Our college robotics club enters a line-racing competition each season. We need a small wheeled robot that steers itself round the marked course, built in our own workshop.

1. It follows white tape, 50 mm wide, on a black floor. Bends go down to 300 mm radius. It should average 1 m/s over a lap.
2. Timing bars lie beside the tape on its right, from 105 to 140 mm from the tape's middle. It must count them, so that it knows where to speed up and slow down.
3. Ready to run, it is at most 180 mm long, 230 mm wide and 130 mm high, and weighs at most 450 g.
4. It crosses joints between floor boards that stand up to 1 mm proud.
5. It races indoors, under mixed hall lighting and some daylight.
6. The supply is 4.8 V, to suit our chargers. One charge gives 30 minutes of driving.
7. One switch, reached from above, cuts all power. It takes a finger pushing down with 40 N.
8. A marshal lifts it one-handed from above. Allow for a 20 N upward snatch at the grip, and for a hand leaning on the chassis with 100 N.
9. If it drives into a wall and keeps pushing, nothing burns out, and it recovers without new parts.
10. The program is changed at the trackside in under a minute, without tools.
11. We build one a year. Students must be able to take it apart and repair it.

Our workshop has wood and metal benches, welding, casting, vacuum forming, lathes, mills, gear cutting, laser cutting, folding, 3D printing and an electronics bench. Local firms supply mouldings, castings, pressings, springs, plating, sheet, bar and electronic parts.

**Design reasoning**

**What a lap asks of the drives**

Places are given on the deck: x forward from the axle, y left, z up. I take 346 g as the design mass, or 3.4 N.

I take drag as 8% of the weight, about 0.27 N. Speeding up at 3 m/s² takes another 0.346 × 3 = 1.0 N. Shared by two wheels of 22 mm radius, that is 14 mN m each. In a 300 mm bend at 1 m/s, with wheels 60 mm either side of the centreline, the outer wheel runs at 1.2 m/s.

**Steering without a steering gear**

| Option, at the brief's limits | Result |
|---|---|
| Steered front wheels | A third drive and a linkage. A small servo needs about 0.1 s to swing, which is 100 mm of travel at 1 m/s |
| Four driven wheels | With 44 mm tyres the axles stand at least 50 mm apart, so every bend scrubs the tyres sideways: 4 × 0.68 N × 25 mm = 68 N mm. That takes 0.57 N of drive per side, out of 0.71 N rated |
| **Two driven wheels and a skid** | Speed difference steers at once; no scrub |

I take the third. A nylon dome nut 61 mm ahead of the axle is the skid, and it sets the deck 7° nose down. All four sensor lamps then clear the floor by about 4 mm.

**Keeping the nose down**

Four AA cells on the tail would tip the robot backwards. I tie three under the nose and one on the tail, which puts the centre of mass an estimated 13.5 mm ahead of the axle and 33 mm high. Moving the 66 g nose pack to the tail would shift it back by 66 × 99 / 346 = 19 mm, to behind the axle.

The nose still lifts above 9.81 × 13.5 / 33 = 4.0 m/s², and the motors can exceed that. A second dome nut, 32 mm behind the axle and 0.7 mm off the floor, stops the lift at 1.2°.

**Thirteen to one inside a 44 mm wheel**

A 310-size motor turns at 8,000 rpm. For about 1.4 m/s free, the ratio must be near 13. In one stage, a 10-tooth pinion of module 0.5 needs a 130-tooth wheel, 65 mm across, which would hit the floor. Two stages of 10 to 36 teeth give 12.96, with wheels 18.6 mm across.

| At each wheel | Value |
|---|---|
| Needed | 14 mN m; about 16 if it weighs 390 g, which is above rated, but only while speeding up |
| Rated: 1.5 × 12.96 × 0.8 | 15.6 mN m |
| Stalled: 6.5 × 12.96 × 0.8 | 67 mN m |
| Free speed | 617 rpm, 1.42 m/s |
| Speed at rated torque | 1.09 m/s |

The worst tooth load, before losses, is 6.5 × 3.6 / 2.5 mm = 9.4 N. On a 3 mm face with a form factor of 0.3, that is 21 MPa, about half the yield stress of damp nylon, the weaker of the two.

The shafts run in reamed holes in two acetal plates, 12 mm apart. Two deck screws go into the edge of the 6 mm outer plate. A third enters a pad on the inner plate, 18 mm further in, so the gearbox cannot rock.

**An axle that survives a leaning hand**

If all 100 N lands on one tyre, its middle is 19 mm from the middle of the outer plate. The 2.95 mm axle sees 1,900 N mm / 2.52 mm³ = 754 MPa. Stainless 303 yields near 240 MPa and would bend. Quenched and tempered 42CrMo4 this thin is specified to 900 MPa.

**Seeing tape and bars**

Three lamps with detectors sit 80 mm ahead of the axle at 26 mm spacing. The outer two are 52 mm apart and straddle the 50 mm tape. Modulated-light detectors ignore steady hall light. The middle lamp is 6 mm left of the centreline, so the robot runs 6 mm right of the tape.

The fourth lamp is on a side arm, 116 mm right of the centreline. That is 122 mm from the tape's middle, near the centre of the bars.

**Making one of each**

One a year rules out tooling, so every made piece comes from sheet, bar, plate or the printer.

| Piece | Material | Process | What it asks of the shape |
|---|---|---|---|
| Chassis | aluminium 5052-H32, 1.21 mm | laser, two bends | one flat blank |
| Hoop | aluminium 5052-H32, 1.5 mm | laser, six bends | one flat blank, its edges filed round for the hand |
| Gearbox plates | acetal | milled, reamed, tapped | flat faces |
| Pillars | aluminium 6061-T6 | turned, tapped | round |
| Axles; layshafts | 42CrMo4; 303 | turned, knurled; the axle's flat milled | gear seats against shoulders |
| Pinions; spur wheels | acetal; PA6 | turned, hobbed | open tooth ends |
| Hubs | PA12 | printed | thin walls |
| Arm, packers, fin, wedge, corner post | spruce | laser | flat; grain upright in wedge and post |
| Strap, front strip | card | laser; strap folded | even thickness |
| Sensor pads, bumper | foam | laser | flat |
| Circuit boards | FR4 | etched, drilled | 2.54 mm hole pitch |

Bought: motors, foam tyres, cells, switch, skids, board supports, electronics and fasteners.

**Power, stop and wires**

Motors and logic have separate 4.8 V supplies, so a hard start cannot reset the processor. The two-pole rocker switch breaks both. A stalled motor draws 0.95 A through fuses; its own holds 0.4 A, trips by 0.8 A, and resets itself. The motors' own fuses and the logic supply's are only in the wiring notes, not in the model yet, and must still be given a place.

Every battery, motor, sensor and switch lead ends in a keyed plug on the main board. The nose cells' leads pass the deck through a grommet, and ties hold the motor wires to the front pillars. No wire crosses a moving joint.

**Building and repairing it**

1. Build both gearboxes aside, and turn the trains by hand.
2. Fit skids, nose cells and arm to the chassis, then the gearboxes with three screws each.
3. Tie on the tail cell and stick on the logic battery.
4. Fit the wheels. A key reaches each set screw through the rim, just inboard of the tyre.
5. Snap the main board onto four supports; its underside clears the left tyre by 1.4 mm.
6. Glue in the corner post, fix the sensors and plug in the leads.
7. Lower the hoop over the board and screw its feet to the deck's ears. Tape on the strap, then glue the wedge and the switch to the hoop.

To free the board, peel off the strap, pull the switch plug and undo the hoop's two screws. The processor sits in a lever socket and lifts out beside the strap, once the tail cell's leads are pushed aside.

**Check against the brief**

| Need | Verdict |
|---|---|
| 1 m/s average, 300 mm bends | To be tested; 1.09 m/s at rated torque, and 1.2 m/s at the outer wheel is below free speed |
| Timing bars | Lamp placed 122 mm from the tape's middle, and about 113 or 128 mm in a 300 mm bend, within the bars' 105 to 140 mm: met; counting to be tested |
| 180 × 230 × 130 mm | Met: about 156 × 198 × 115 mm |
| 450 g | Met: 346 g by design; adding up the pieces suggests nearer 390 g |
| 1 mm joints | To be tested. The corner post is 2 mm off the floor. All else but the skids clears by about 3.2 mm, least under the gearbox plates; the tail skid will brush a full-height joint, so its dome nut must first be set more than 1 mm off the floor, which lets the nose lift about 1.8° |
| Hall light | To be tested |
| 4.8 V, 30 minutes | Met by nominal capacity: 600 mAh / 0.6 A = 1 h for the motors, 150 mAh / 0.1 A = 1.5 h for the logic |
| One switch cuts all power | Met: its two poles break both supplies |
| 40 N on the switch | To be tested; by calculation the robot stays off its lamps and the hoop holds, but the glue under the switch is unproven |
| 20 N snatch | Met by calculation: at most 20 × 120 / 4 = 600 N mm in the hoop, or 62 MPa, and 20 × 14 / 7.3 = 38 MPa in the deck's ears, to which screws hold the feet; the sheet yields at 160 MPa |
| 100 N lean | Missed on the ears and near the deck's edges; elsewhere to be tested: the axle holds, deck and hubs are unproven. All of it on the end of an ear gives 100 × 18 / 7.3 = 247 MPa, which can bend the ear, so the ears need a brace or thicker sheet. On the right front corner, which has no post, about 3.4 × 33 / 39 = 3 N already tips the robot onto a lamp, and less than 50 N does so at the middle of the front or rear edge, beyond the skids. Stops that land before the lamps must be added under the ears' ends and just outside the deck's corners |
| Pushing a wall | To be tested; the stall current exceeds the fuse's trip current, but at a grip of 0.8 the tyres slip first, at 0.8 × 3.4 × 22 / 2 = 30 mN m. Each motor then draws about 1.2 A × 30 / 67 = 0.5 A, which its fuse may let pass, so the test must show that the motors bear it |
| Program change | To be tested; no tools needed |
| One a year, repairable | Met: no tooling; screws, plugs and peel-off tape. Glued parts, such as the switch, tyres, front strip and sensor boards, must be cut free and glued again |

Pinching the rocker takes only 3 to 5 N and puts little load on the hoop, but the brief asks for a push. The switch stands 9 mm outside the line from left tyre to skid, and the weight acts 33 mm inside it. On tyres and skid alone, the robot would tip onto its left front lamp at about 3.4 × 33 / 9 = 12 N. So a spruce post stands behind the nose flange at that corner, 2 mm off the floor. It clears a 1 mm joint, yet lands when the lamp has come down only 1.9 mm of its 4 mm.

The lean carries the switch 6 mm further out, and the post then bears (40 × 15 − 3.4 × 31) / 37 = 13 N. A push on the middle of the switch falls 5 mm behind the line from skid to post. At the rocker's front end it falls about 1 mm ahead of that line, where the weight can hold it up to nearly 4 mm ahead.

Taken as a beam between legs 120 mm apart, the hoop sees 40 × 78 × 42 / 120 = 1,090 N mm. On 26 × 1.5² / 6 = 9.75 mm³ that is 112 MPa, too much for card. Aluminium 5052-H32 yields at 160 MPa or more, and sags less than 3 mm here. A push would peel glued feet from under the deck. So each foot stands on an ear of the deck, held by a screw and a lock nut. The ear reaches 18 mm out, and under the nearer leg's 26 N it sees at most 26 × 18 / 7.3 = 64 MPa.

The glue under the wedge is the weak spot that remains. A push 12 mm to its side puts about 40 × 12 × 6 / (13 × 10²) = 2.2 MPa on it, and the switch's nylon case is hard to glue. The test must show that both joints hold.

design.py (build123d, millimetres) builds the pieces and their assembly, and ends with product, the parts list, where each made piece names the folder of its shop programs. Its other words: bodies: what moves as one, the first standing still; joins: how the copies of a body hold; joints: a tree, each at 0 in the pose drawn; holds_by: the pair that keeps a setting, or hand, or load; couples: gears, screws, belts and cables; rolls: how it runs on the floor; cables: drawn only; order: each copy with the way it comes from, and how far; show: about six seconds of the product at work; along: threaded on before the wire is fixed; in_place: wound, tied or threaded where it sits; yearly: how many are made in a year; spec: the ratings, loads, sizes and flows of such a product; drives: what moves each axis. Part 1 of 2:

FILE: design.py
"""A two-wheeled line racer on a folded aluminium deck."""
import math

from build123d import *


# Places are given on the deck: x forward from the axle, y to the left, z up from the axle.
RAKE = 7  # the deck leans nose down
SIDES = RIGHT, LEFT = -1, 1
ON_FACE = (Align.CENTER, Align.CENTER, Align.MIN)
UNDER_FACE = (Align.CENTER, Align.CENTER, Align.MAX)

# Wheels
TYRE_D, TYRE_W, TYRE_EDGE, TYRE_OUT, TYRE_BORE = 44, 20, 2, 70, 30.4  # the foam is stretched over the rim
RIM_D, RIM_WALL, RIM_IN = 31, 1.2, 45.5
LIP_D, INNER_LIP_D, LIP_T = 32.4, 35, 0.8
WEB_OUT, WEB_T = 57, 1.2
BOSS_D, BOSS_OUT, BOSS_RECESS_D, BOSS_RECESS = 9.5, 63, 4.5, 2
RIBS, RIB_T, RIB_TURN, RIB_DROP = 5, 1.2, -30, 1  # spokes from the boss to the rim
STEM_D, STEM_IN, HUB_BORE = 7, 44.2, 3.2  # the stem's end takes the wheel's inward thrust
# A set screw in a captive nut bears on the axle's flat; its key goes in through the rim
SET_Y, SET_L, FLAT_DEPTH, FLAT_W = 48, 6, 0.4, 4
LUG_W, LUG_R, LUG_IN, NUT_SEAT, NUT_SLOT = 10, 7.7, 44.8, 5.2, (2.7, 5.8, 6.6)

# Chassis
SHEET, BEND_R = 1.21, 1.5
DECK_W, DECK_UNDER = 102, 15
DECK_TOP = DECK_UNDER + SHEET
NOSE_X, TAIL_X, NOSE_LOW, TAIL_LOW = 69.5, -43, -4, -5.5
ARCH_MOUTH, ARCH_BACK, ARCH_IN, ARCH_R = 39, 28, 38, 2
OUTER_SCREWS_X, DECK_SCREW_HOLE = (-32, 19), 3.2
SKID_X, SKID_HOLE, DOME_R, DOME_CENTRE = 61, 5.2, 3.8, 6.2  # M5 dome nut, DIN 1587
# A second dome behind the axle is set clear of the floor. It touches only when a start of over 4.0 m/s2 lifts the nose, and stops that at 1.2 degrees
TAIL_SKID_X, TAIL_SKID_GAP = -32, 0.7
NOSE_NOTCH = (80, 8)  # behind the front strip; a spanner reaches the skid's lock nut through it
WIRE_HOLE_AT, WIRE_HOLE_D, GROMMET = (36, -33), 11, (8.5, 14, 1.2)  # grommet: bore, flange, flange's thickness; the nose cells' plug passes it
VENTS = {(3, 0): (42, 32, 6), (42, 0): (22, 20, 4), (40, 29): (20, 18, 4)}  # they lighten the deck and air the motors and cells
TAIL_NOTCH, NOTCH_R = (70, 14.5), 4  # lightens the tail flange between the arm's screws
M3_CLEAR, SINK_D = 3.4, 6.8  # the countersink takes the head of ISO 10642 M3

# Gearbox: two spur stages between two plates
MODULE, PRESSURE_ANGLE, SHIFT, BACKLASH = 0.5, 20, 0.4, 0.04
PINION_TEETH, SPUR_TEETH = 10, 36
STAGE = SPUR_TEETH / PINION_TEETH
CENTRES = MODULE * (PINION_TEETH + SPUR_TEETH) / 2
LAY_ANGLE, MOTOR_ANGLE = -40, 58
PINION_W, PINION_BORE = 5, 2
SPUR_W, SPUR_HUB_D, SPUR_HUB_L, SPUR_BORE = 3, 6, 2, 3
SPUR_L = SPUR_W + SPUR_HUB_L
SPUR_GRIP = 0.08  # the nylon wheels sit tighter than the pinions, since their bores swell in room air
INNER_Y, INNER_T, GEAR_ROOM, OUTER_T = 23, 3, 12, 6
ROOM_IN = INNER_Y + INNER_T
ROOM_OUT = ROOM_IN + GEAR_ROOM
OUTER_FACE = ROOM_OUT + OUTER_T
PAD_X, PAD_W, PAD_H, PAD_T = -10, 8, 12, 3  # a pad on the inner plate takes a third deck screw, 18 inboard of the other two
DECK_SCREWS = [*[(x, ROOM_OUT + OUTER_T / 2) for x in OUTER_SCREWS_X], (PAD_X, INNER_Y + (INNER_T - PAD_T) / 2)]
PLATE_END, INNER_TAIL, OUTER_TAIL, PLATE_LOW, PLATE_KEEL, PLATE_R = 28, -30, -36, -5, -17.5, 3  # the keels reach 0.8 below the lowest tooth
PLATE_KEEL_X, PLATE_WAIST_R = (-12, 4, 13), 8
PLATE_THREAD, PLATE_DRILLED = 8, 10
WINDOW_Z, WINDOW_H, WINDOW_R, REAR_WINDOW, FRONT_WINDOW = 5, 14, 4, (-19.5, -5), (4.5, 14.5)
PILLARS = [(-25, 1), (23.5, 1)]
PILLAR_D, SPIGOT_HOLE, SPIGOT_L, PILLAR_MOUTH = 7, 5, 5.5, 3.2
AXLE_HOLE, LAY_HOLE, PLAY, GRIP, FLOAT, LEAD_IN = 3, 2, 0.05, 0.05, 0.2, 0.3
SHAFT_START, THRUST_T, M3_WASHER_T = INNER_Y + 0.5, 0.3, 0.5
LAY_SPUR_Y = ROOM_IN + FLOAT + SPUR_L
AXLE_SPUR_Y = ROOM_OUT - FLOAT - SPUR_L
LAY_PINION_Y = ROOM_OUT - FLOAT - THRUST_T - PINION_W
MOTOR_PINION_Y = ROOM_IN + 1
# Shaft steps from the inner end outward: (diameter, y where the step ends). The gear seats are knurled.
JOURNAL_D = AXLE_HOLE - PLAY
AXLE_STEPS = [(JOURNAL_D, ROOM_IN + FLOAT), (3.8, AXLE_SPUR_Y), (SPUR_BORE + SPUR_GRIP, ROOM_OUT - FLOAT), (JOURNAL_D, WEB_OUT)]
LAY_STEPS = [(LAY_HOLE - PLAY, ROOM_IN + FLOAT), (SPUR_BORE + SPUR_GRIP, LAY_SPUR_Y), (4, LAY_PINION_Y),
             (PINION_BORE + GRIP, LAY_PINION_Y + PINION_W), (LAY_HOLE - PLAY, ROOM_OUT + 3)]

# Motor, 310 size
MOTOR_D, MOTOR_L, MOTOR_BOSS_D, MOTOR_BOSS_HOLE, MOTOR_SHAFT_D, MOTOR_SHAFT_L = 24.4, 18.4, 6.45, 6.5, 2, 9.5
MOTOR_SCREW_R, MOTOR_TURN, M2_CLEAR, MOTOR_THREAD = 8.5, -50, 2.2, 3
MOTOR_TAG_X, MOTOR_TAG_PITCH, MOTOR_TAG_L = 9, 7, 2.5
MOTOR_RPM, MOTOR_RATED, MOTOR_STALL, GEAR_EFFICIENCY = 8000, 0.0015, 0.0065, 0.8  # torques in N m
WIRE_TIE_Y = 33  # a cable tie holds a motor's wires to the front pillar

# Arm, batteries and nose
WOOD_T = 3
ARM_TIP, ARM_END, ARM_LOW, ARM_TOP = -127, 51, -8, 14
ARM_FRONT = TAIL_X - WOOD_T
ARM_BACK = ARM_FRONT - WOOD_T
ARM_SCREWS, PACKER_W, PACKER_H = [(-43, -0.5), (43, -0.5)], 14, 14
ARM_NOTCHES, GLUE_LINE = {-107: (24, 7), -103: (16, 11.5)}, 0.05  # a stepped notch leaves room for solder joints
BUMPER, BUMPER_AT = (8, 10, 2), (-119, 7.5)
CELL_D, CELL_L, CELL_TAG, CELL_TAG_T = 14.5, 50.5, 3, 0.3  # AA, IEC HR6
TAIL_CELL = (ARM_BACK - CELL_D / 2, 4, ARM_TOP - CELL_D / 2)
STRAP_FUSE = (5, 18, 1)  # a resettable fuse in the sleeve of each motor battery
NOSE_CELLS_X, NOSE_TIE_Y = 42.8, 14  # three cells under the nose help to bring the centre of mass 13.5 ahead of the axle
TAIL_TIES_Y = (-17, 21)
TIE_W, TIE_T, TIE_HEAD, TIE_SLOT = 2.5, 1, (4.5, 3.5, 4.5), (2, 3.5)
LOGIC_SIZE, LOGIC_R, LOGIC_Y, LOGIC_Z = (15, 40, 18), 6, -44, 2
LOGIC_CELLS, LOGIC_WAIST = 4, 0.5  # the sleeve sinks in between the cells
LOGIC_PAD, LOGIC_PAD_Y, LOGIC_PAD_TOP = (22, 20, 1), -44, 18
STRIP_T, STRIP_H = 2, 20
STRIP_FRONT = NOSE_X + STRIP_T
FIN_Y, FIN_W, FIN_LOW, FIN_TOP = -26.5, 3.5, -8, 15
POST_Y, POST_W, POST_LOW, POST_TOP = 46, 8, -11.8, 12.7  # 2 off the floor: it lands before the lamps when a push on the switch tips the robot

# Hoop and rear strap: corners of the strip's middle line, (across, z, bend radius)
HOOP_T, CARD = 1.5, 0.8
CROWN, HOOP_W = 72, 26
HOOP_SCREW, EARS = (52, 65), (48, 30, 69)  # a screw in each foot; the deck's ears under the feet: middle, length, reach
HOOP_HALF = [(EARS[2], DECK_TOP + HOOP_T / 2, 0), (57, DECK_TOP + HOOP_T / 2, 3.5), (60, 41, 3.5), (41, CROWN - HOOP_T / 2, 16)]  # the feet turn outward, clear of the main board
HOOP_LINE = [(-y, z, r) for y, z, r in HOOP_HALF] + HOOP_HALF[::-1]
HOOP_FRONT = [(69.5, -70), (52.5, 30), (62.2, 70)]  # front edge in plan: it sweeps back to where the strap joins
STRAP_W, STRAP_FOOT, STRAP_HEADING, STRAP_TOP = 24, (-40, 43), -15, CROWN - HOOP_T - CARD / 2

# Main board: holes are counted (along, across) from its rear right corner
PITCH, HOLE_D, BOARD_T = 2.54, 1, 1.6
MAIN_SIZE, MAIN_HOLES, MAIN_AT, BOARD_TOP = (102, 100), (40, 39), (15, 3), 25  # the underside clears the left tyre by 1.4
BOARD_UNDER = BOARD_TOP - BOARD_T
STRAP_LINE = [(14, BOARD_TOP + CARD / 2, 0), (0, BOARD_TOP + CARD / 2, 2), (0, 37, 6), (60, STRAP_TOP, 28), (86, STRAP_TOP, 0)]
SUPPORTS, SUPPORT_HOLE, SUPPORT_BASE = [(36, 2), (36, 36), (2, 12), (2, 25)], 4, 18
SOCKET_PIN1, SOCKET_PINS, SOCKET_ROWS = (17, 23), 10, 3  # DIP-20, rows 7.62 apart
SOCKET_SIZE, SOCKET_OFFSET, CHIP_SIZE, CHIP_LIFT, JAW_GRIP = (20, 38, 11), 3.5, (6.4, 26, 3.4), 0.8, 0.04
FETS = {"right drive": (36, 8), "left drive": (33, 6), "right brake": (25, 10), "left brake": (31, 9)}  # gate pins
FET_W, FET_LEG, FET_BODY, FET_H, FET_T, FET_TAB_T, FET_BACK = 10, 4, 9.2, 15.6, 4.5, 1.3, 2.8  # TO-220
# Keyed plugs: thickness, height when mated, and length beyond the ways. No lead fits the header of another kind of part.
KK, XH, EH = (5.8, 14, 0), (5.8, 9.8, 2.4), (3.8, 8.1, 2.4)  # Molex KK 254, JST XH, JST EH
SENSOR_NAMES = ("right", "middle", "left", "rear")
PLUGS = {"switch": ((33, 15), 4, KK), "logic battery": ((24, 28), 2, KK),  # first hole, ways, kind
         "tail cell": ((33, 26), 2, EH), "nose cells": ((11, 29), 2, EH), "right motor": ((24, 15), 2, XH), "left motor": ((18, 30), 2, XH),
         **{f"{name} sensor": ((i, 35), 3, EH) for name, i in zip(SENSOR_NAMES, (8, 10, 12, 6))}}
PLUG_CAVITY = (1.8, 2.4, 3)
LEAD_D, LEAD_UNDER = 0.6, 0.6

# Sensors: holes are counted (to the left, up)
FRONT_SIZE, FRONT_HOLES, FRONT_MID, FRONT_PITCH, FRONT_Z = (16, 14), (6, 5), 11, 26, 4.5  # all four lamps clear the floor by 4
FRONT_YS = [FRONT_MID + k * FRONT_PITCH for k in (-1, 0, 1)]
SENSOR_PAD = (15, 13, 2)
FRONT_PARTS = {"lamp": (0, 1), "detector": (2, 0), "trimmer": (1, 4), "wires": [(2, 3), (3, 3), (4, 3)]}
REAR_SIZE, REAR_HOLES, REAR_Y, REAR_Z = (35, 18.5), (13, 7), -109.5, -5.5
REAR_PARTS = {"lamp": (3, 0), "detector": (6, 1), "trimmer": (10, 1), "wires": [(6, 5), (7, 5), (8, 5)]}
LAMP_D, LAMP_L, LAMP_FLANGE, LAMP_DROP, FRONT_LAMP_OUT, REAR_LAMP_OUT = 5, 8.6, (5.8, 1), 1.5, 5, 3
SHROUD_D, SHROUD_L, SHROUD_EDGE, SHROUD_BORE, SHROUD_GROOVE = 9.5, 5.5, 1.5, 4.5, (6.4, 0.8)
FOIL_T, FOIL_L = 0.3, 5  # wound round the left lamp's barrel

# Rocker switch, 21 x 15 bezel, glued to the crown on a wedge
SWITCH_BODY, BEZEL, SWITCH_TAG_L, SWITCH_TAGS = (19, 12.7, 14), (21, 15, 2), 8, [(-4, -3), (4, -3), (4, 3), (-4, 3)]  # pole by pole
SWITCH_SEAM, SWITCH_RECESS = (11, 0.5, 0.3), (5, 5, 0.4)  # the base's seam: place, width, depth; the recesses in the long sides
ROCKER, ROCKER_THROW, ROCKER_PIVOT = (15, 10), 24, 2
WEDGE_AT, WEDGE_YAW, WEDGE_SLOPE, WEDGE_W, WEDGE_TOE, WEDGE_HEEL, WEDGE_MID = (39, 16), 21, 30, 10, 9, 4, 7
SWITCH_TURN = -42

WIRE_D, SLEEVE_D, SLEEVE_L = 1.2, 2.6, 26


def polar(radius, angle, about=(0, 0)):
    return about[0] + radius * math.cos(math.radians(angle)), about[1] + radius * math.sin(math.radians(angle))


def grid(holes, hole):
    """Where a hole lies on a board of so many holes, from the board's middle."""
    return tuple((k - (n - 1) / 2) * PITCH for k, n in zip(hole, holes))


def open_holes(holes, supports=()):
    """The holes of a stripboard; a support's hole takes the place of five."""
    return [(i, j) for i in range(holes[0]) for j in range(holes[1]) if all(abs(i - a) + abs(j - b) > 1 for a, b in supports)]


AXLE = (0, 0)
LAYSHAFT = polar(CENTRES, LAY_ANGLE)
MOTOR = polar(CENTRES, MOTOR_ANGLE, LAYSHAFT)
MOTOR_SCREWS = [polar(MOTOR_SCREW_R, MOTOR_TURN + turn, MOTOR) for turn in (0, 180)]
MOTOR_TAPS = [polar(MOTOR_SCREW_R, turn) for turn in (0, 180)]
TIED_WIRES = (PLATE_END + FLOAT + WIRE_D / 2, PILLARS[1][1])  # they pass the plates' front ends
NOSE_CELLS = (NOSE_CELLS_X, 0, DECK_UNDER - CELL_D / 2)
TIE_SLOTS = [(NOSE_CELLS_X + end * (CELL_D + TIE_T / 2), side * NOSE_TIE_Y) for end in (-1, 1) for side in SIDES]
# Each skid's place, and the height of its dome nut's face. The front dome stands on the floor, and so sets the rake.
SKIDS = [(x, (DOME_R + gap - TYRE_D / 2 + x * math.sin(math.radians(RAKE))) / math.cos(math.radians(RAKE)) + DOME_CENTRE)
         for x, gap in ((SKID_X, 0), (TAIL_SKID_X, TAIL_SKID_GAP))]


# ---------------------------------------------------------------- chassis and drive

def deck_cutouts():
    """Wheel arches, screw holes and slots of the deck, in plan."""
    with BuildSketch() as cutouts:
        flare = (ARCH_MOUTH - ARCH_BACK) / 2 / (DECK_W / 2 - ARCH_IN)
        past = DECK_W / 2 + ARCH_R
        mouth = ARCH_MOUTH / 2 + flare * ARCH_R
        Polygon((-ARCH_BACK / 2, ARCH_IN), (ARCH_BACK / 2, ARCH_IN), (mouth, past), (-mouth, past), align=None)
        fillet(cutouts.vertices().group_by(Axis.Y)[0], ARCH_R)
        mirror(about=Plane.XZ)
        with Locations([(x, side * y) for x, y in [*DECK_SCREWS, HOOP_SCREW] for side in SIDES]):
            Circle(DECK_SCREW_HOLE / 2)
        with Locations(WIRE_HOLE_AT):
            Circle(WIRE_HOLE_D / 2)
        for at, vent in VENTS.items():
            with Locations(at):
                RectangleRounded(*vent)
        with Locations(TIE_SLOTS):
            RectangleRounded(*TIE_SLOT, 0.5)
    return cutouts.sketch


def make_chassis():
    with BuildPart() as chassis:
        with BuildSketch(Plane.XZ) as section:
            Polygon((TAIL_X, TAIL_LOW), (TAIL_X + SHEET, TAIL_LOW), (TAIL_X + SHEET, DECK_UNDER), (NOSE_X - SHEET, DECK_UNDER),
                    (NOSE_X - SHEET, NOSE_LOW), (NOSE_X, NOSE_LOW), (NOSE_X, DECK_TOP), (TAIL_X, DECK_TOP), align=None)
            fillet(section.vertices().group_by(Axis.Y)[-2], BEND_R)
            fillet(section.vertices().group_by(Axis.Y)[-1], BEND_R + SHEET)
        extrude(amount=DECK_W / 2, both=True)
        with BuildSketch(Plane.XY.offset(DECK_UNDER)):
            with Locations((EARS[0], 0)):
                RectangleRounded(EARS[1], 2 * EARS[2], ARCH_R)
        extrude(amount=SHEET)
        extrude(deck_cutouts(), amount=DECK_TOP, dir=(0, 0, 1), mode=Mode.SUBTRACT)
        with BuildSketch(Plane.YZ.offset(TAIL_X)):
            with Locations(ARM_SCREWS):
                Circle(M3_CLEAR / 2)
            with Locations((0, TAIL_LOW)):
                RectangleRounded(TAIL_NOTCH[0], 2 * TAIL_NOTCH[1], NOTCH_R)
        extrude(amount=SHEET, mode=Mode.SUBTRACT)
        with BuildSketch(Plane.YZ.offset(NOSE_X)):
            with Locations((0, NOSE_LOW)):
                RectangleRounded(NOSE_NOTCH[0], 2 * NOSE_NOTCH[1], NOTCH_R)
        extrude(amount=-SHEET, mode=Mode.SUBTRACT)
        with Locations([(x, 0, DECK_TOP) for x, _ in SKIDS]):
            Hole(SKID_HOLE / 2)
    return chassis.part


def plate_outline(tail, windows=()):
    """A bearing plate from the side; the keel carries the layshaft and shields its spur wheel."""
    with BuildSketch() as outline:
        Polygon((tail, DECK_UNDER), (tail, PLATE_LOW), (PLATE_KEEL_X[0], PLATE_LOW), (PLATE_KEEL_X[1], PLATE_KEEL),
                (PLATE_KEEL_X[2], PLATE_KEEL), (PLATE_END, PLATE_LOW), (PLATE_END, DECK_UNDER), align=None)
        waist, *corners = outline.vertices().filter_by_position(Axis.Y, PLATE_KEEL, PLATE_LOW).sort_by_distance((PLATE_KEEL_X[0], PLATE_LOW, 0))
        fillet(waist, PLATE_WAIST_R)
        fillet([outline.vertices().sort_by_distance(corner)[0] for corner in corners], PLATE_R)
        for back, front in windows:
            with Locations(((back + front) / 2, WINDOW_Z)):
                RectangleRounded(front - back, WINDOW_H, WINDOW_R, mode=Mode.SUBTRACT)
    return outline.sketch


def bearing_hole(at, d, thickness):
    """A reamed hole with a lead-in at both mouths, as a solid to take away."""
    with BuildPart() as hole:
        with Locations(at):
            Cylinder(d / 2, thickness, align=ON_FACE)
            Cone(d / 2 + LEAD_IN, d / 2, LEAD_IN, align=ON_FACE)
        with Locations((*at, thickness)):
            Cone(d / 2, d / 2 + LEAD_IN, LEAD_IN, align=UNDER_FACE)
    return hole.part


OUTER_HOLES = [(AXLE, AXLE_HOLE), (LAYSHAFT, LAY_HOLE), *[(at, SPIGOT_HOLE) for at in PILLARS]]
INNER_HOLES = [(AXLE, AXLE_HOLE), (LAYSHAFT, LAY_HOLE), (MOTOR, MOTOR_BOSS_HOLE)]
OUTER_WINDOWS = [REAR_WINDOW, FRONT_WINDOW]
OUTER_TAPS, INNER_TAPS = [(x, OUTER_T / 2) for x in OUTER_SCREWS_X], [(PAD_X, (INNER_T + PAD_T) / 2)]  # along the plate, and through it


def edge_threads(taps):
    """The M3 holes in a plate's top edge, as solids to take away."""
    with BuildPart() as holes:
        with Locations([Plane((x, DECK_UNDER, z), z_dir=(0, 1, 0)) for x, z in taps]):
            Cylinder(3 / 2, PLATE_THREAD, align=UNDER_FACE)
            Cylinder(2.5 / 2, PLATE_DRILLED, align=UNDER_FACE)
    return holes.part


def make_outer_plate():
    with BuildPart() as plate:
        extrude(plate_outline(OUTER_TAIL, OUTER_WINDOWS), amount=OUTER_T, dir=(0, 0, 1))
        add([bearing_hole(at, d, OUTER_T) for at, d in OUTER_HOLES], mode=Mode.SUBTRACT)
        add(edge_threads(OUTER_TAPS), mode=Mode.SUBTRACT)
    return plate.part


def make_inner_plate_left():
    with BuildPart() as plate:
        extrude(plate_outline(INNER_TAIL), amount=INNER_T, dir=(0, 0, 1))
        with Locations((PAD_X, DECK_UNDER, INNER_T)):
            Box(PAD_W, PAD_H, PAD_T, align=(Align.CENTER, Align.MAX, Align.MIN))
        add(edge_threads(INNER_TAPS), mode=Mode.SUBTRACT)
        add([bearing_hole(at, d, INNER_T) for at, d in INNER_HOLES], mode=Mode.SUBTRACT)
        with Locations(MOTOR_SCREWS):
            Hole(M2_CLEAR / 2)
        with Locations([(*at, INNER_T) for at in PILLARS]):
            CounterSinkHole(M3_CLEAR / 2, SINK_D / 2, counter_sink_angle=90)
    return plate.part


def make_inner_plate_right():
    with BuildPart() as plate:
        mirror(make_inner_plate_left(), about=Plane.XY.offset(INNER_T / 2))
    return plate.part


def make_pillar():
    with BuildPart() as pillar:
        Cylinder(PILLAR_D / 2, GEAR_ROOM, align=ON_FACE)
        Cylinder((SPIGOT_HOLE - PLAY) / 2, GEAR_ROOM + SPIGOT_L, align=ON_FACE)
        ends = pillar.edges().filter_by(GeomType.CIRCLE).sort_by(Axis.Z)
        chamfer([ends[0], ends[-1]], LEAD_IN)
        with Locations(Plane.XY.reverse(), Plane.XY.offset(GEAR_ROOM + SPIGOT_L)):
            CounterSinkHole(3 / 2, PILLAR_MOUTH / 2, counter_sink_angle=90)  # M3 from both ends
    return pillar.part


def stepped_shaft(steps):
    with BuildPart() as shaft:
        start = SHAFT_START
        for d, end in steps:
            with Locations((0, 0, start - SHAFT_START)):
                Cylinder(d / 2, end - start, align=ON_FACE)
            start = end
        ends = shaft.edges().filter_by(GeomType.CIRCLE).sort_by(Axis.Z)
        chamfer([ends[0], ends[-1]], LEAD_IN)
    return shaft.part


def make_axle():
    with BuildPart() as axle:
        add(stepped_shaft(AXLE_STEPS))
        with Locations((JOURNAL_D / 2, 0, SET_Y - SHAFT_START)):
            Box(2 * FLAT_DEPTH, JOURNAL_D, FLAT_W, mode=Mode.SUBTRACT)
    return axle.part


def make_layshaft():
    return stepped_shaft(LAY_STEPS)


def tip_d(teeth, shift):
    return MODULE * (teeth + 2 + 2 * shift)


def gear_outline(teeth, shift):
    """Involute teeth, the first of them on +X."""
    alpha = math.radians(PRESSURE_ANGLE)
    base, tip = MODULE * teeth / 2 * math.cos(alpha), tip_d(teeth, shift) / 2
    root = tip - 2.25 * MODULE

    def involute(angle):
        return math.tan(angle) - angle

    half = (math.pi / 2 + 2 * shift * math.tan(alpha) - BACKLASH / MODULE) / teeth + involute(alpha)
    radii = [base + (tip - base) * k / 4 for k in range(5)]
    flank = [(r, math.degrees(half - involute(math.acos(base / r)))) for r in radii]
    foot, step = flank[0][1], 360 / teeth
    with BuildSketch() as outline:
        with BuildLine():
            for middle in (k * step for k in range(teeth)):
                for way in (-1, 1):
                    Line(polar(root, middle + way * foot), polar(base, middle + way * foot))
                    Spline([polar(r, middle + way * angle) for r, angle in flank])
                CenterArc((0, 0), tip, middle - flank[-1][1], 2 * flank[-1][1])
                CenterArc((0, 0), root, middle + foot, step - 2 * foot)
        make_face()
    return outline.sketch


def make_pinion():
    with BuildPart() as pinion:
        extrude(gear_outline(PINION_TEETH, SHIFT), amount=PINION_W, dir=(0, 0, 1))
        with Locations((0, 0, PINION_W)):
            CounterSinkHole(PINION_BORE / 2, PINION_BORE / 2 + LEAD_IN, counter_sink_angle=90)
    return pinion.part


def make_spur_wheel():
    with BuildPart() as wheel:
        extrude(gear_outline(SPUR_TEETH, -SHIFT), amount=SPUR_W, dir=(0, 0, 1))
        Cylinder(SPUR_HUB_D / 2, SPUR_L, align=ON_FACE)
        with Locations(Plane.XY.reverse()):
            CounterSinkHole(SPUR_BORE / 2, SPUR_BORE / 2 + LEAD_IN, counter_sink_angle=90)
    return wheel.part


def make_hub():
    """A dished wheel; z runs outward from the stem's end."""
    rim, bore, lip = RIM_D / 2, RIM_D / 2 - RIM_WALL, LIP_D / 2
    lug, start, screw, back, web, boss, seat = (y - STEM_IN for y in (LUG_IN, RIM_IN, SET_Y, WEB_OUT - WEB_T, WEB_OUT, BOSS_OUT, TYRE_OUT))
    with BuildPart() as hub:
        with BuildSketch(Plane.XZ):
            Polygon((0, 0), (STEM_D / 2, 0), (STEM_D / 2, back), (bore, back), (bore, start), (INNER_LIP_D / 2, start), (INNER_LIP_D / 2, start + LIP_T),
                    (rim, start + LIP_T), (rim, seat), (lip, seat), (lip, seat + LIP_T - LEAD_IN), (lip - LEAD_IN, seat + LIP_T),
                    (bore + LEAD_IN, seat + LIP_T), (bore, seat), (bore, web), (BOSS_D / 2, web), (BOSS_D / 2, boss), (0, boss), align=None)
        revolve(axis=Axis.Z)
        for k in range(RIBS):
            with BuildSketch(Plane.XZ.rotated((0, 0, RIB_TURN + k * 360 / RIBS))):
                Polygon((BOSS_D / 3, web), (rim - RIM_WALL / 2, web), (rim - RIM_WALL / 2, boss - RIB_DROP), (BOSS_D / 3, boss - RIB_DROP), align=None)
            extrude(amount=RIB_T / 2, both=True)
        with BuildSketch(Plane.XY.offset(lug)):
            Circle(LUG_W / 2)
            Rectangle(LUG_R, LUG_W, align=(Align.MIN, Align.CENTER))
        extrude(amount=back - lug)
        with Locations((NUT_SEAT, 0, screw + NUT_SLOT[2] / 2)):
            Box(*NUT_SLOT[:2], NUT_SLOT[2] + screw, align=(Align.MAX, Align.CENTER, Align.MAX), mode=Mode.SUBTRACT)
        with Locations(Plane.YZ.shift_origin((0, 0, screw))):
            Cylinder(M3_CLEAR / 2, lip, align=ON_FACE, mode=Mode.SUBTRACT)
        with Locations((0, 0, boss)):
            CounterBoreHole(HUB_BORE / 2, BOSS_RECESS_D / 2, BOSS_RECESS)
    return hub.part


def make_tyre():
    with BuildPart() as tyre:
        Cylinder(TYRE_D / 2, TYRE_W, align=ON_FACE)
        fillet(tyre.edges().filter_by(GeomType.CIRCLE), TYRE_EDGE)
        Hole(TYRE_BORE / 2)
    return tyre.part


# ---------------------------------------------------------------- wood, strips and pads

def flat_piece(width, height, thickness):
    with BuildPart() as piece:
        Box(width, height, thickness, align=ON_FACE)
    return piece.part


def make_arm():
    with BuildPart() as arm:
        with BuildSketch():
            with Locations((ARM_TIP, ARM_LOW)):
                Rectangle(ARM_END - ARM_TIP, ARM_TOP - ARM_LOW, align=Align.MIN)
            for y, (width, depth) in ARM_NOTCHES.items():
                with Locations((y, ARM_LOW)):
                    RectangleRounded(width, 2 * depth, 1, mode=Mode.SUBTRACT)
        extrude(amount=WOOD_T)
        with Locations([Plane(at, z_dir=(0, 0, -1)) for at in ARM_SCREWS]):
            CounterSinkHole(M3_CLEAR / 2, SINK_D / 2, counter_sink_angle=90)
    return arm.part


def make_packer():
    """Stands the arm off the tail flange, so that the cable ties pass behind it."""
    with BuildPart() as packer:
        Box(PACKER_W, PACKER_H, WOOD_T, align=ON_FACE)
        Hole(M3_CLEAR / 2)
    return packer.part


def make_front_strip():
    return flat_piece(DECK_W, STRIP_H, STRIP_T)


def make_fin():
    return flat_piece(FIN_W, FIN_TOP - FIN_LOW, WOOD_T)


def make_corner_post():
    return flat_piece(POST_W, POST_TOP - POST_LOW, WOOD_T)


def make_bumper():
    return flat_piece(*BUMPER)


def make_sensor_pad():
    return flat_piece(*SENSOR_PAD)


def strip_line(corners):
    """The middle line of a strip that is bent round these corners."""
    with BuildLine() as middle:
        Polyline([corner[:2] for corner in corners])
        for u, z, radius in corners[1:-1]:
            fillet(middle.vertices().sort_by_distance((u, z, 0))[0], radius)
    return middle.wire()


def strip_section(corners, thickness):
    path = strip_line(corners)
    with BuildSketch() as section:
        add(Shell.sweep(path.perpendicular_line(thickness, 0), path).faces())
    return section.sketch


def hoop_plan():
    with BuildSketch() as plan:
        Polygon(*HOOP_FRONT, *[(x - HOOP_W, y) for x, y in HOOP_FRONT[::-1]], align=None)
    return plan.sketch


def make_hoop():
    with BuildPart() as hoop:
        extrude(Plane.YZ * strip_section(HOOP_LINE, HOOP_T), amount=NOSE_X, dir=(1, 0, 0))
        extrude(hoop_plan(), amount=CROWN + HOOP_T, dir=(0, 0, 1), mode=Mode.INTERSECT)
        with Locations([(HOOP_SCREW[0], side * HOOP_SCREW[1], DECK_TOP) for side in SIDES]):
            Cylinder(DECK_SCREW_HOLE / 2, HOOP_T, align=ON_FACE, mode=Mode.SUBTRACT)
    return hoop.part


def make_strap():
    with BuildPart() as strap:
        extrude(Plane.XZ.offset(STRAP_W / 2) * strip_section(STRAP_LINE, CARD), amount=STRAP_W, dir=(0, 1, 0))
    return strap.part


def make_wedge():
    rise = math.tan(math.radians(WEDGE_SLOPE))
    with BuildPart() as wedge:
        with BuildSketch():
            Polygon((-WEDGE_TOE, 0), (WEDGE_HEEL, 0), (WEDGE_HEEL, WEDGE_MID + WEDGE_HEEL * rise), (-WEDGE_TOE, WEDGE_MID - WEDGE_TOE * rise), align=None)
        extrude(amount=WEDGE_W)
    return wedge.part


# ---------------------------------------------------------------- boards

def stripboard(size, holes, supports=()):
    drilled = [(hole, HOLE_D) for hole in open_holes(holes, supports)] + [(hole, SUPPORT_HOLE) for hole in supports]
    with BuildPart() as board:
        perforated = Face(Wire.make_rect(*size), [Wire.make_circle(d / 2, Plane(grid(holes, hole))) for hole, d in drilled])
        extrude(perforated, amount=BOARD_T, dir=(0, 0, 1), clean=False)
    return board.part


def make_main_board():
    return stripboard(MAIN_SIZE, MAIN_HOLES, SUPPORTS)


def make_front_board():
    return stripboard(FRONT_SIZE, FRONT_HOLES)


def make_rear_board():
    return stripboard(REAR_SIZE, REAR_HOLES)


# ---------------------------------------------------------------- bought parts

def pan_screw(d, length, head_d, head_h):
    with BuildPart() as screw:
        Cylinder(head_d / 2, head_h, align=ON_FACE)
        fillet(screw.edges().sort_by(Axis.Z)[-1], head_h / 2)
        Cylinder(d / 2, length, align=UNDER_FACE)
        chamfer(screw.edges().sort_by(Axis.Z)[0], d / 8)
        with Locations((0, 0, head_h)):
            for turn in (0, 90):
                Box(d, d / 5, head_h * 0.6, rotation=(0, 0, turn), align=UNDER_FACE, mode=Mode.SUBTRACT)
    return screw.part


def sunk_screw(length):
    with BuildPart() as screw:
        Cone(1.5, 3.36, 1.86, align=UNDER_FACE)
        Cylinder(1.5, length, align=UNDER_FACE)
        with BuildSketch():
            RegularPolygon(1, 6, major_radius=False)
        extrude(amount=-1.3, mode=Mode.SUBTRACT)
    return screw.part


def make_set_screw():
    with BuildPart() as screw:
        Cylinder(1.5, SET_L, align=UNDER_FACE)
        chamfer(screw.edges().sort_by(Axis.Z)[0], 0.35)
        with BuildSketch():
            RegularPolygon(0.75, 6, major_radius=False)
        extrude(amount=-2, mode=Mode.SUBTRACT)
    return screw.part


def nut(d, flats, height):
    with BuildPart() as hexagon:
        with BuildSketch():
            RegularPolygon(flats / 2, 6, major_radius=False)
        extrude(amount=height)
        Hole(d / 2)
    return hexagon.part


def make_lock_nut():
    with BuildPart() as lock:
        add(nut(3, 5.5, 2.4))
        with Locations((0, 0, 2.4)):
            Cone(2.6, 2.2, 1.6, align=ON_FACE)
        Hole(1.5)
    return lock.part


def make_dome_nut():
    with BuildPart() as dome:
        with BuildSketch():
            RegularPolygon(4, 6, major_radius=False)
        extrude(amount=4)
        Cylinder(DOME_R, DOME_CENTRE, align=ON_FACE)
        with Locations((0, 0, DOME_CENTRE)):
            Sphere(DOME_R, arc_size1=0, align=ON_FACE)
        Cylinder(2.5, 6, align=ON_FACE, mode=Mode.SUBTRACT)
    return dome.part


def ring(bore, outside, length):
    with BuildPart() as tube:
        Cylinder(outside / 2, length, align=ON_FACE)
        Hole(bore / 2)
    return tube.part


def make_grommet():
    bore, flange, lip = GROMMET
    with BuildPart() as grommet:
        Cylinder(WIRE_HOLE_D / 2, SHEET)
        with Locations([(0, 0, end * (SHEET + lip) / 2) for end in (-1, 1)]):
            Cylinder(flange / 2, lip)
        Hole(bore / 2)
        ends = grommet.edges().filter_by(GeomType.CIRCLE).group_by(Axis.Z)
        fillet(ends[0] + ends[-1], 0.8)
    return grommet.part


def make_shroud():
    """A small grommet, pushed over the middle lamp."""
    waist, groove = SHROUD_GROOVE
    with BuildPart() as shroud:
        Cylinder(SHROUD_D / 2, SHROUD_L, align=ON_FACE)
        fillet(shroud.edges().filter_by(GeomType.CIRCLE), SHROUD_EDGE)
        Hole(SHROUD_BORE / 2)
        with Locations((0, 0, (SHROUD_L - groove) / 2)):
            add(ring(waist, SHROUD_D, groove), mode=Mode.SUBTRACT)
    return shroud.part


def make_motor_can():
    """The front face is z = 0; +X points to the tags."""
    with BuildPart() as can:
        Cylinder(MOTOR_D / 2, MOTOR_L, align=UNDER_FACE)
        fillet(can.edges().filter_by(GeomType.CIRCLE), 0.8)
        Cylinder(MOTOR_BOSS_D / 2, 1.7, align=ON_FACE)
        with Locations((0, 0, -MOTOR_L)):
            Cylinder(3, 1, align=UNDER_FACE)
            with Locations((MOTOR_TAG_X, 0)), GridLocations(0, MOTOR_TAG_PITCH, 1, 2):
                Box(0.4, 2, MOTOR_TAG_L, align=UNDER_FACE)
        with Locations((0, 0, 1 - MOTOR_L)):
            Cylinder((MOTOR_SHAFT_D + PLAY) / 2, 2 * MOTOR_L, align=ON_FACE, mode=Mode.SUBTRACT)
        with Locations(MOTOR_TAPS):
            Cylinder(2 / 2, MOTOR_THREAD, align=UNDER_FACE, mode=Mode.SUBTRACT)
    return can.part


def make_motor_shaft():
    with BuildPart() as shaft:
        with Locations((0, 0, MOTOR_SHAFT_L)):
            Cylinder(MOTOR_SHAFT_D / 2, MOTOR_SHAFT_L + MOTOR_L - 1 - PLAY, align=UNDER_FACE)
        chamfer(shaft.edges().sort_by(Axis.Z)[-1], FLOAT)
        with Locations((0, 0, MOTOR_PINION_Y - INNER_Y)):  # knurl
            Cylinder((MOTOR_SHAFT_D + GRIP) / 2, PINION_W, align=ON_FACE)
    return shaft.part


def make_suppressor():
    """A disc capacitor whose legs lie against the motor's tags."""
    with BuildPart() as disc:
        with Locations((MOTOR_TAG_X - 0.2 - LEAD_D / 2, 0, -MOTOR_L - 1.4)):
            Box(LEAD_D, MOTOR_TAG_PITCH + 2, LEAD_D)
            with Locations((-2.4, 0)):
                Cylinder(2.4, 1.8)
    return disc.part


def make_tail_cell():
    """An AA cell with a solder tag flat on each end, and its fuse underneath."""
    with BuildPart() as cell:
        Cylinder(CELL_D / 2, CELL_L - 2 * CELL_TAG_T)
        chamfer(cell.edges().filter_by(GeomType.CIRCLE), 0.6)
        with Locations((0, CELL_TAG / 2)):
            Box(CELL_TAG, CELL_D / 2 + 1, CELL_L)
        with Locations(Plane.XZ.offset(CELL_D / 2 - STRAP_FUSE[2] / 2)):
            Box(*STRAP_FUSE, align=ON_FACE)
    return cell.part


def three_cells(grow=0):
    """The outline of a sleeve round two cells on the X axis and a third below them."""
    with BuildSketch() as outline:
        Triangle(a=CELL_D, b=CELL_D, c=CELL_D, align=(Align.CENTER, Align.MIN), rotation=180)
        offset(amount=CELL_D / 2 + grow)
    return outline.sketch


def make_nose_cells():
    """Three AA cells in one sleeve, with both solder tags at one end; at the other, the fuse is the link between two cells."""
    with BuildPart() as pack:
        extrude(three_cells(), amount=CELL_L / 2, both=True)
        chamfer(pack.edges().filter_by(Axis.Z, reverse=True), 0.6)
        with Locations((0, 0, CELL_L / 2)), GridLocations(CELL_D, 0, 2, 1):
            Box(CELL_TAG_T, CELL_TAG, CELL_TAG / 2, align=ON_FACE)
        with Locations(Location((*polar(CELL_D / 2, -60, (-CELL_D / 2, 0)), -CELL_L / 2), 30)):
            Box(*STRAP_FUSE, align=UNDER_FACE)
    return pack.part


def make_logic_battery():
    with BuildPart() as pack:
        Box(*LOGIC_SIZE)
        fillet(pack.edges(), LOGIC_R)
        width, length, height = LOGIC_SIZE
        with BuildSketch([Plane.XZ.offset(length * (k / LOGIC_CELLS - 1 / 2)) for k in range(1, LOGIC_CELLS)]):
            Rectangle(width + 1, height + 1)
            RectangleRounded(width - 2 * LOGIC_WAIST, height - 2 * LOGIC_WAIST, LOGIC_R - LOGIC_WAIST, mode=Mode.SUBTRACT)
        extrude(amount=LOGIC_WAIST, both=True, mode=Mode.SUBTRACT)
    return pack.part


def make_nose_tie():
    """Round the three cells, up through two slots and over the deck."""
    top = DECK_TOP - NOSE_CELLS[2]
    with BuildPart() as tie:
        with BuildSketch():
            for grow, mode in ((TIE_T, Mode.ADD), (0, Mode.SUBTRACT)):
                add(three_cells(grow), mode=mode)
                Rectangle(2 * (CELL_D + grow), top + grow, align=(Align.CENTER, Align.MIN), mode=mode)
        extrude(amount=TIE_W / 2, both=True)
        with Locations((0, top)):
            Box(*TIE_HEAD, align=(Align.CENTER, Align.MIN, Align.CENTER))
    return tie.part


def make_tail_tie():
    """Round the cell at the origin and round the arm."""
    radius, low = CELL_D / 2, ARM_LOW - TAIL_CELL[2]
    leaves = 2 * math.degrees(math.atan2(low, radius))
    with BuildSketch() as bundle:
        with BuildLine():
            Polyline(polar(radius, leaves), (radius, low), (radius + WOOD_T, low), (radius + WOOD_T, radius), (0, radius))
            CenterArc((0, 0), radius, 90, 270 + leaves)
        make_face()
    with BuildPart() as tie:
        with BuildSketch():
            offset(bundle.sketch, TIE_T)
            add(bundle.sketch, mode=Mode.SUBTRACT)
        extrude(amount=TIE_W / 2, both=True)
        with Locations((radius + WOOD_T / 2, low)):
            Box(*TIE_HEAD, align=(Align.CENTER, Align.MAX, Align.CENTER))
    return tie.part


def make_wire_tie():
    """Round a pillar at the origin and round the two wires ahead of it."""
    reach = TIED_WIRES[0] - PILLARS[1][0] + WIRE_D / 2
    with BuildSketch() as bundle:
        with BuildLine():
            Polyline(polar(PILLAR_D / 2, 55), (reach, WIRE_D + PLAY), (reach, -WIRE_D - PLAY), polar(PILLAR_D / 2, -55))
            CenterArc((0, 0), PILLAR_D / 2, 55, 250)
        make_face()
    with BuildPart() as tie:
        with BuildSketch():
            offset(bundle.sketch, TIE_T)
            add(bundle.sketch, mode=Mode.SUBTRACT)
        extrude(amount=TIE_W / 2, both=True)
        with Locations((0, PILLAR_D / 2)):
            Box(*TIE_HEAD, align=(Align.CENTER, Align.MIN, Align.CENTER))
    return tie.part


def make_support():
    """A self-adhesive board support with a barbed, slit post."""
    seat, top = BOARD_UNDER - DECK_TOP, BOARD_TOP - DECK_TOP
    neck = SUPPORT_HOLE / 2 - 0.05
    with BuildPart() as support:
        with BuildSketch():
            RectangleRounded(SUPPORT_BASE, SUPPORT_BASE, 2)
        extrude(amount=1.5)
        with BuildSketch(Plane.XZ):
            Polygon((0, 0), (3, 0), (3, seat), (neck, seat), (neck, top), (neck + 0.45, top), (neck, top + 7.5), (1, top + 9), (0, top + 9), align=None)
        revolve(axis=Axis.Z)
        with Locations((0, 0, seat)), GridLocations(0, 1.6, 1, 2):
            Box(6, 0.6, BOARD_T + 6, align=ON_FACE, mode=Mode.SUBTRACT)
    return support.part


def leads(places, top=0):
    """Leads through a board whose top face is z = 0."""
    with BuildPart() as pins:
        with Locations([(*at, -BOARD_T - LEAD_UNDER) for at in places]):
            Cylinder(LEAD_D / 2, BOARD_T + LEAD_UNDER + top, align=ON_FACE)
    return pins.part


def row(count):
    return [(k * PITCH, 0) for k in range(count)]


# The socket's and the chip's origin is pin 1; their rows run toward -Y.
CHIP_PINS = [(side * SOCKET_ROWS * PITCH, -k * PITCH) for side in (0, 1) for k in range(SOCKET_PINS)]
CHIP_MID = (SOCKET_ROWS * PITCH / 2, -(SOCKET_PINS - 1) * PITCH / 2)


def make_socket():
    with BuildPart() as socket:
        with Locations((CHIP_MID[0], CHIP_MID[1] + SOCKET_OFFSET)):
            Box(*SOCKET_SIZE, align=ON_FACE)
        chamfer(socket.edges().group_by(Axis.Z)[-1], 0.8)
        with Locations([(*at, SOCKET_SIZE[2]) for at in CHIP_PINS]):
            Box(LEAD_D, LEAD_D, 3, align=UNDER_FACE, mode=Mode.SUBTRACT)
        add(leads(CHIP_PINS))
        with Locations(Plane((-4, 8, SOCKET_SIZE[2] - 2), z_dir=(0, 1, 0))):  # the clamping lever, laid down
            Cylinder(0.7, 9, align=ON_FACE)
            with Locations((0, 0, 9)):
                Sphere(1.8)
    return socket.part


def make_processor():
    with BuildPart() as chip:
        with Locations((*CHIP_MID, CHIP_LIFT)):
            Box(*CHIP_SIZE, align=ON_FACE)
        chamfer(chip.edges().group_by(Axis.Z)[-1], 0.3)
        with Locations((CHIP_MID[0], CHIP_MID[1] + CHIP_SIZE[1] / 2, CHIP_LIFT + CHIP_SIZE[2])):
            Cylinder(1, 1.2, mode=Mode.SUBTRACT)
        with Locations([(CHIP_MID[0], y, CHIP_LIFT + 1.4) for _, y in CHIP_PINS[:SOCKET_PINS]]):
            Box(SOCKET_ROWS * PITCH + LEAD_D, 1.4, 0.4, align=ON_FACE)
        with Locations(CHIP_PINS):
            Box(LEAD_D, 1.4, CHIP_LIFT + 1.4, align=ON_FACE)
            Box(LEAD_D + JAW_GRIP, LEAD_D + JAW_GRIP, 2.5, align=UNDER_FACE)
    return chip.part


def make_fet_case():
    """The moulding of a TO-220; the origin is the gate's hole, and the legs lie along +X."""
    with BuildPart() as case:
        with Locations((PITCH, FET_BACK - FET_TAB_T, FET_LEG)):
            Box(FET_W, FET_T - FET_TAB_T, FET_BODY, align=(Align.CENTER, Align.MAX, Align.MIN))
        chamfer(case.faces().sort_by(Axis.Y)[0].edges(), 0.3)
        with Locations([(*at, FET_LEG) for at in row(3)]):
            Box(1.3, LEAD_D, FET_LEG, align=UNDER_FACE)
        add(leads(row(3)))
    return case.part


def make_fet_tab():
    with BuildPart() as tab:
        with BuildSketch(Plane.XZ.offset(-FET_BACK)):
            with Locations((PITCH, FET_LEG)):
                Rectangle(FET_W, FET_H, align=(Align.CENTER, Align.MIN))
            with Locations((PITCH, FET_LEG + FET_H - 2.8)):
                Circle(1.85, mode=Mode.SUBTRACT)
        extrude(amount=FET_TAB_T)
    return tab.part


def make_plug(name):
    """A keyed header with its crimp housing; the ways lie along +X."""
    _, ways, (thickness, height, beyond) = PLUGS[name]
    middle, length = (ways - 1) * PITCH / 2, ways * PITCH + beyond
    with BuildPart() as plug:
        with Locations((middle, 0)):
            Box(length, thickness, height * 0.6 if beyond else 3, align=ON_FACE)  # the header, with or without a shroud
            Box(length - beyond / 2, thickness - 1, height, align=ON_FACE)
        with Locations((middle, -thickness / 2)):
            Box(2 * middle, 1, height * 0.8, align=(Align.CENTER, Align.MIN, Align.MIN))  # the latching wall that keys it
        with Locations([(*at, height) for at in row(ways)]):
            Box(*PLUG_CAVITY, align=UNDER_FACE, mode=Mode.SUBTRACT)
        add(leads(row(ways)))
    return plug.part


def lamp_seat(out):
    return Plane((PITCH / 2, -LAMP_DROP, out), z_dir=(0, -1, 0)).location


def lamp_on_leads(out):
    """A 5 mm lamp whose leads are bent down, so far out from the board; the origin is the cathode's hole."""
    with BuildPart() as lamp:
        with Locations(lamp_seat(out)):
            Cylinder(LAMP_FLANGE[0] / 2, LAMP_FLANGE[1], align=ON_FACE)
            Cylinder(LAMP_D / 2, LAMP_L - LAMP_D / 2, align=ON_FACE)
            with Locations((0, 0, LAMP_L - LAMP_D / 2)):
                Sphere(LAMP_D / 2, arc_size1=0, align=ON_FACE)
        add(leads(row(2), out))
        with Locations([(x, 0.4, out) for x, _ in row(2)]):
            Box(0.8, LAMP_DROP + 0.4, LEAD_D, align=(Align.CENTER, Align.MAX, Align.CENTER))
    return lamp.part


def make_detector():
    """A clear four-lead detector that looks down; its leads are spread to the board's pitch."""
    middle = 1.5 * PITCH
    with BuildPart() as detector:
        with Locations((middle, 0, 3.6)):
            Box(5, 1.9, 4.5, align=ON_FACE)
        add(leads(row(4), 0.6))
        with BuildSketch(Plane.XZ):
            for x, _ in row(4):
                near = (x + middle) / 2
                Polygon((x - 0.4, 0.5), (x + 0.4, 0.5), (near + 0.3, 3.6), (near - 0.3, 3.6), align=None)
        extrude(amount=0.2, both=True)
    return detector.part


def make_trimmer():
    """A round trimmer whose leads are bent so that its slot looks up."""
    out = 4.5
    with BuildPart() as trimmer:
        with Locations(Plane((PITCH, 1, out), z_dir=(0, 1, 0))):
            Cylinder(3.7, 0.8, align=ON_FACE)
            Cylinder(3.3, 4.8, align=ON_FACE)
            with Locations((0, 0, 4.8)):
                Box(3.6, 0.7, 1.6, mode=Mode.SUBTRACT)
        add(leads(row(3), out))
        with Locations([(x, -0.4, out) for x, _ in row(3)]):
            Box(0.8, 1.4, LEAD_D, align=(Align.CENTER, Align.MIN, Align.CENTER))
    return trimmer.part


def make_switch_case():
    """The panel face is z = 0; the tags are sleeved."""
    with BuildPart() as case:
        Box(*BEZEL, align=ON_FACE)
        chamfer(case.edges().group_by(Axis.Z)[-1], 0.8)
        Box(*SWITCH_BODY, align=UNDER_FACE)
        with BuildSketch(Plane.XY.offset(-SWITCH_SEAM[0])):
            Rectangle(*SWITCH_BODY[:2])
            Rectangle(*[size - 2 * SWITCH_SEAM[2] for size in SWITCH_BODY[:2]], mode=Mode.SUBTRACT)
        extrude(amount=-SWITCH_SEAM[1], mode=Mode.SUBTRACT)
        with Locations([Plane((0, side * SWITCH_BODY[1] / 2, -SWITCH_BODY[2] / 2), x_dir=(1, 0, 0), z_dir=(0, side, 0)) for side in SIDES]):
            with GridLocations(SWITCH_BODY[0] / 2, 0, 2, 1):
                Box(*SWITCH_RECESS, align=UNDER_FACE, mode=Mode.SUBTRACT)
        with GridLocations(SWITCH_BODY[0] + 0.6, 0, 2, 1):  # panel catches
            Box(0.6, 5, 9, align=UNDER_FACE)
        with Locations([(*at, -SWITCH_BODY[2]) for at in SWITCH_TAGS]):
            Box(6, 4, SWITCH_TAG_L, align=UNDER_FACE)
        with Locations((0, 0, -8)):
            Box(ROCKER[0] + 0.6, ROCKER[1] + 0.4, 12, align=ON_FACE, mode=Mode.SUBTRACT)
        Cylinder((ROCKER_PIVOT + PLAY) / 2, BEZEL[1], rotation=(90, 0, 0), mode=Mode.SUBTRACT)
    return case.part


def make_switch_rocker():
    with BuildPart() as rocker:
        with BuildSketch(Plane.XZ):
            Circle(ROCKER[0] / 2)
            Polygon((-9, 5.2), (0, 3), (9, 5.2), (9, 9), (-9, 9), align=None, mode=Mode.SUBTRACT)
        extrude(amount=ROCKER[1] / 2, both=True)
        Cylinder(ROCKER_PIVOT / 2, SWITCH_BODY[1], rotation=(90, 0, 0))
    return rocker.part


# ---------------------------------------------------------------- places

DECK = Location((0, 0, TYRE_D / 2), (0, RAKE, 0))


def point(at):
    return tuple((DECK * Pos(at)).position)


def way(*along):
    return tuple((Rot(0, RAKE, 0) * Pos(along)).position)


def facing(at, z_dir, x_dir=(1, 0, 0)):
    return DECK * Plane(at, x_dir=x_dir, z_dir=z_dir).location


def across(side, at, y, out=1, turn=0):
    """On a shaft line of the gearbox, y from the centreline, with z outward or inward."""
    x, z = polar(1, turn)
    return facing((at[0], side * y, at[1]), (0, side * out, 0), (x, 0, z))


def forward(x, y, z):
    """On an upright face that looks ahead: X to the left, Y up."""
    return Plane((x, y, z), x_dir=(0, 1, 0), z_dir=(1, 0, 0)).location


def on_set_screw(side, radius):
    """So far under the axle, with z away from it."""
    return facing((0, side * SET_Y, -radius), (0, 0, -1), (0, 1, 0))


MAIN = Pos(*MAIN_AT, BOARD_UNDER)
FRONT = [forward(STRIP_FRONT + SENSOR_PAD[2], y, FRONT_Z) for y in FRONT_YS]
REAR = forward(ARM_FRONT + GLUE_LINE, REAR_Y, REAR_Z)
SENSORS = [*[(board, FRONT_HOLES, FRONT_PARTS) for board in FRONT], (REAR, REAR_HOLES, REAR_PARTS)]
WEDGE = Pos(*WEDGE_AT, CROWN) * Rot(0, 0, WEDGE_YAW)

SWITCH = WEDGE * Pos(0, 0, WEDGE_MID) * Rot(WEDGE_SLOPE, 0, 0) * Rot(0, 0, SWITCH_TURN) * Pos(0, SWITCH_BODY[2] / 2, SWITCH_BODY[1] / 2) * Rot(-90, 0, 0)
NOSE_PACK, TAIL_PACK = (Plane(at, x_dir=(1, 0, 0), z_dir=(0, -1, 0)).location for at in (NOSE_CELLS, TAIL_CELL))


def on_board(board, holes, hole):
    return board * Pos(*grid(holes, hole), BOARD_T)


def on_main(hole):
    return on_board(MAIN, MAIN_HOLES, hole)


def on_sensors(part):
    return [DECK * on_board(board, holes, parts[part]) for board, holes, parts in SENSORS]


def on_plug(name):
    return on_main(PLUGS[name][0]) * Rot(0, 0, 90)


CHIP = on_main(SOCKET_PIN1) * Pos(0, 0, SOCKET_SIZE[2])


# ---------------------------------------------------------------- wiring

# Insulated jumpers over the board: colour, first hole, way, last hole
JUMPERS = {
    "speed right": ("green", (7, 25), [(-19, 12, 36), (-22.5, -10, 37), (-25, -23, 35)], (3, 6)),
    "speed left": ("blue", (7, 26), [(-17.8, 13, 36), (-21.3, -10, 37), (-23, -23, 35)], (4, 6)),
    "set speed": ("orange", (7, 27), [(-16.6, 14, 36), (-20.1, -10, 37), (-21, -23, 35)], (5, 6)),
    "middle": ("blue", (10, 33), [(-10, 32, 35), (-12, 14, 39), (-16, 2, 35)], (6, 16)),
    "right": ("green", (8, 33), [(-13, 32, 35), (-13.3, 14, 39), (-17.3, 0, 36)], (6, 15)),
    "rear": ("orange", (6, 33), [(-19, 30, 37), (-17, 16, 42), (-8, 6, 38)], (12, 18)),
    "left": ("grey", (11, 33), [(-4, 33, 36), (-2, 16, 40), (-1, 5, 36)], (13, 17)),
    "armature": ("grey", (2, 6), [(-22, -29, 39), (-6, -25, 37), (10, -21, 36), (22, -19, 34)], (23, 13)),
    "reference": ("yellow", (0, 15), [(-35, -7, 39), (-29, -7, 44), (-23, -7, 39)], (5, 15)),
}
SLEEVES = [((83, 41, 41), (4, -13, -22)), ((85, 46, 41), (2, 0, -26)), ((79, 49, 42), (-3, 4, -26))]  # top, direction
COLOURS = {"red": "#c8281e", "orange": "#e8661c", "yellow": "#e6b030", "green": "#5fae5a", "blue": "#1478c8",
           "violet": "#8a6aa8", "grey": "#a8a8b0", "white": "#f0f0ea", "black": "#1c1c1c"}


def tail_of(place, rise=2):
    """A wire's end at a terminal, and a point straight out from it."""
    return [place.position, (place * Pos(0, 0, rise)).position]


def wire(colour, *stations):
    """A wire through points on the deck; at each it runs midway between its two chords, or along the axis that is given."""
    points = [at.position if isinstance(at, Axis) else Vector(at) for at in stations]
    chords = [(b - a).normalized() for a, b in zip(points, points[1:])]
    runs = [chords[0], chords[0], *[a + b for a, b in zip(chords[1:-2], chords[2:-1])], chords[-1], chords[-1]]
    runs = [at.direction if isinstance(at, Axis) else run.normalized() for at, run in zip(stations, runs)]
    return {"d": WIRE_D, "finish": COLOURS[colour] + " plastic", "through": [["frame", point(at), way(*run)] for at, run in zip(points, runs)]}


def ribbon(colours, starts, path, step, ends):
    """Wires that lie side by side, one step apart, along the path; each has its own start and end."""
    middle = (len(colours) - 1) / 2
    return [wire(colour, *start, *[Vector(p) + Vector(step) * (k - middle) for p in path], *end[::-1])
            for k, (colour, start, end) in enumerate(zip(colours, starts, ends))]


def from_plug(name):
    """The wires that leave a plug: plus first; a sensor's are plus, signal and ground."""
    _, ways, (_, height, _) = PLUGS[name]
    return [tail_of(on_plug(name) * Pos(*at, height - PLUG_CAVITY[2]), PLUG_CAVITY[2] + 0.5) for at in row(ways)]


def at_sensor(k):
    board, holes, parts = SENSORS[k]
    return [tail_of(on_board(board, holes, hole)) for hole in parts["wires"]]


def at_motor(side):
    """From each of a motor's tags round to the tie on the front pillar."""
    y, ways = side * (INNER_Y - MOTOR_L - MOTOR_TAG_L + 0.8), []
    for end, bow in ((-1, (26.5, side * 7, -9.5)), (1, (30, side * 8.5, -4.8))):
        tag = polar(end * MOTOR_TAG_PITCH / 2, MOTOR_TURN + 90, polar(MOTOR_TAG_X, MOTOR_TURN, MOTOR))
        tied = [Axis((TIED_WIRES[0], side * (WIRE_TIE_Y + run), TIED_WIRES[1] + end * WIRE_D / 2), (0, -side, 0)) for run in (-4, 3)]
        ways.append([*[(x, y, z) for x, z in (tag, polar(1, MOTOR_TURN + 20, tag))], bow, (29.3, side * 19, end - 1), *tied])
    return ways


def through_sleeve(k):
    top, along = SLEEVES[k]
    return [Axis(Vector(top) + Vector(along).normalized() * run, along) for run in (SLEEVE_L, 0)]


def through_grommet(side):
    x, y = WIRE_HOLE_AT[0], WIRE_HOLE_AT[1] - 2 + side * (WIRE_D + PLAY) / 2
    return [Axis((x, y, DECK_UNDER - 1), (0, 0, -1)), Axis((x - 6, y, DECK_UNDER + 5), (1, 0, 0))]
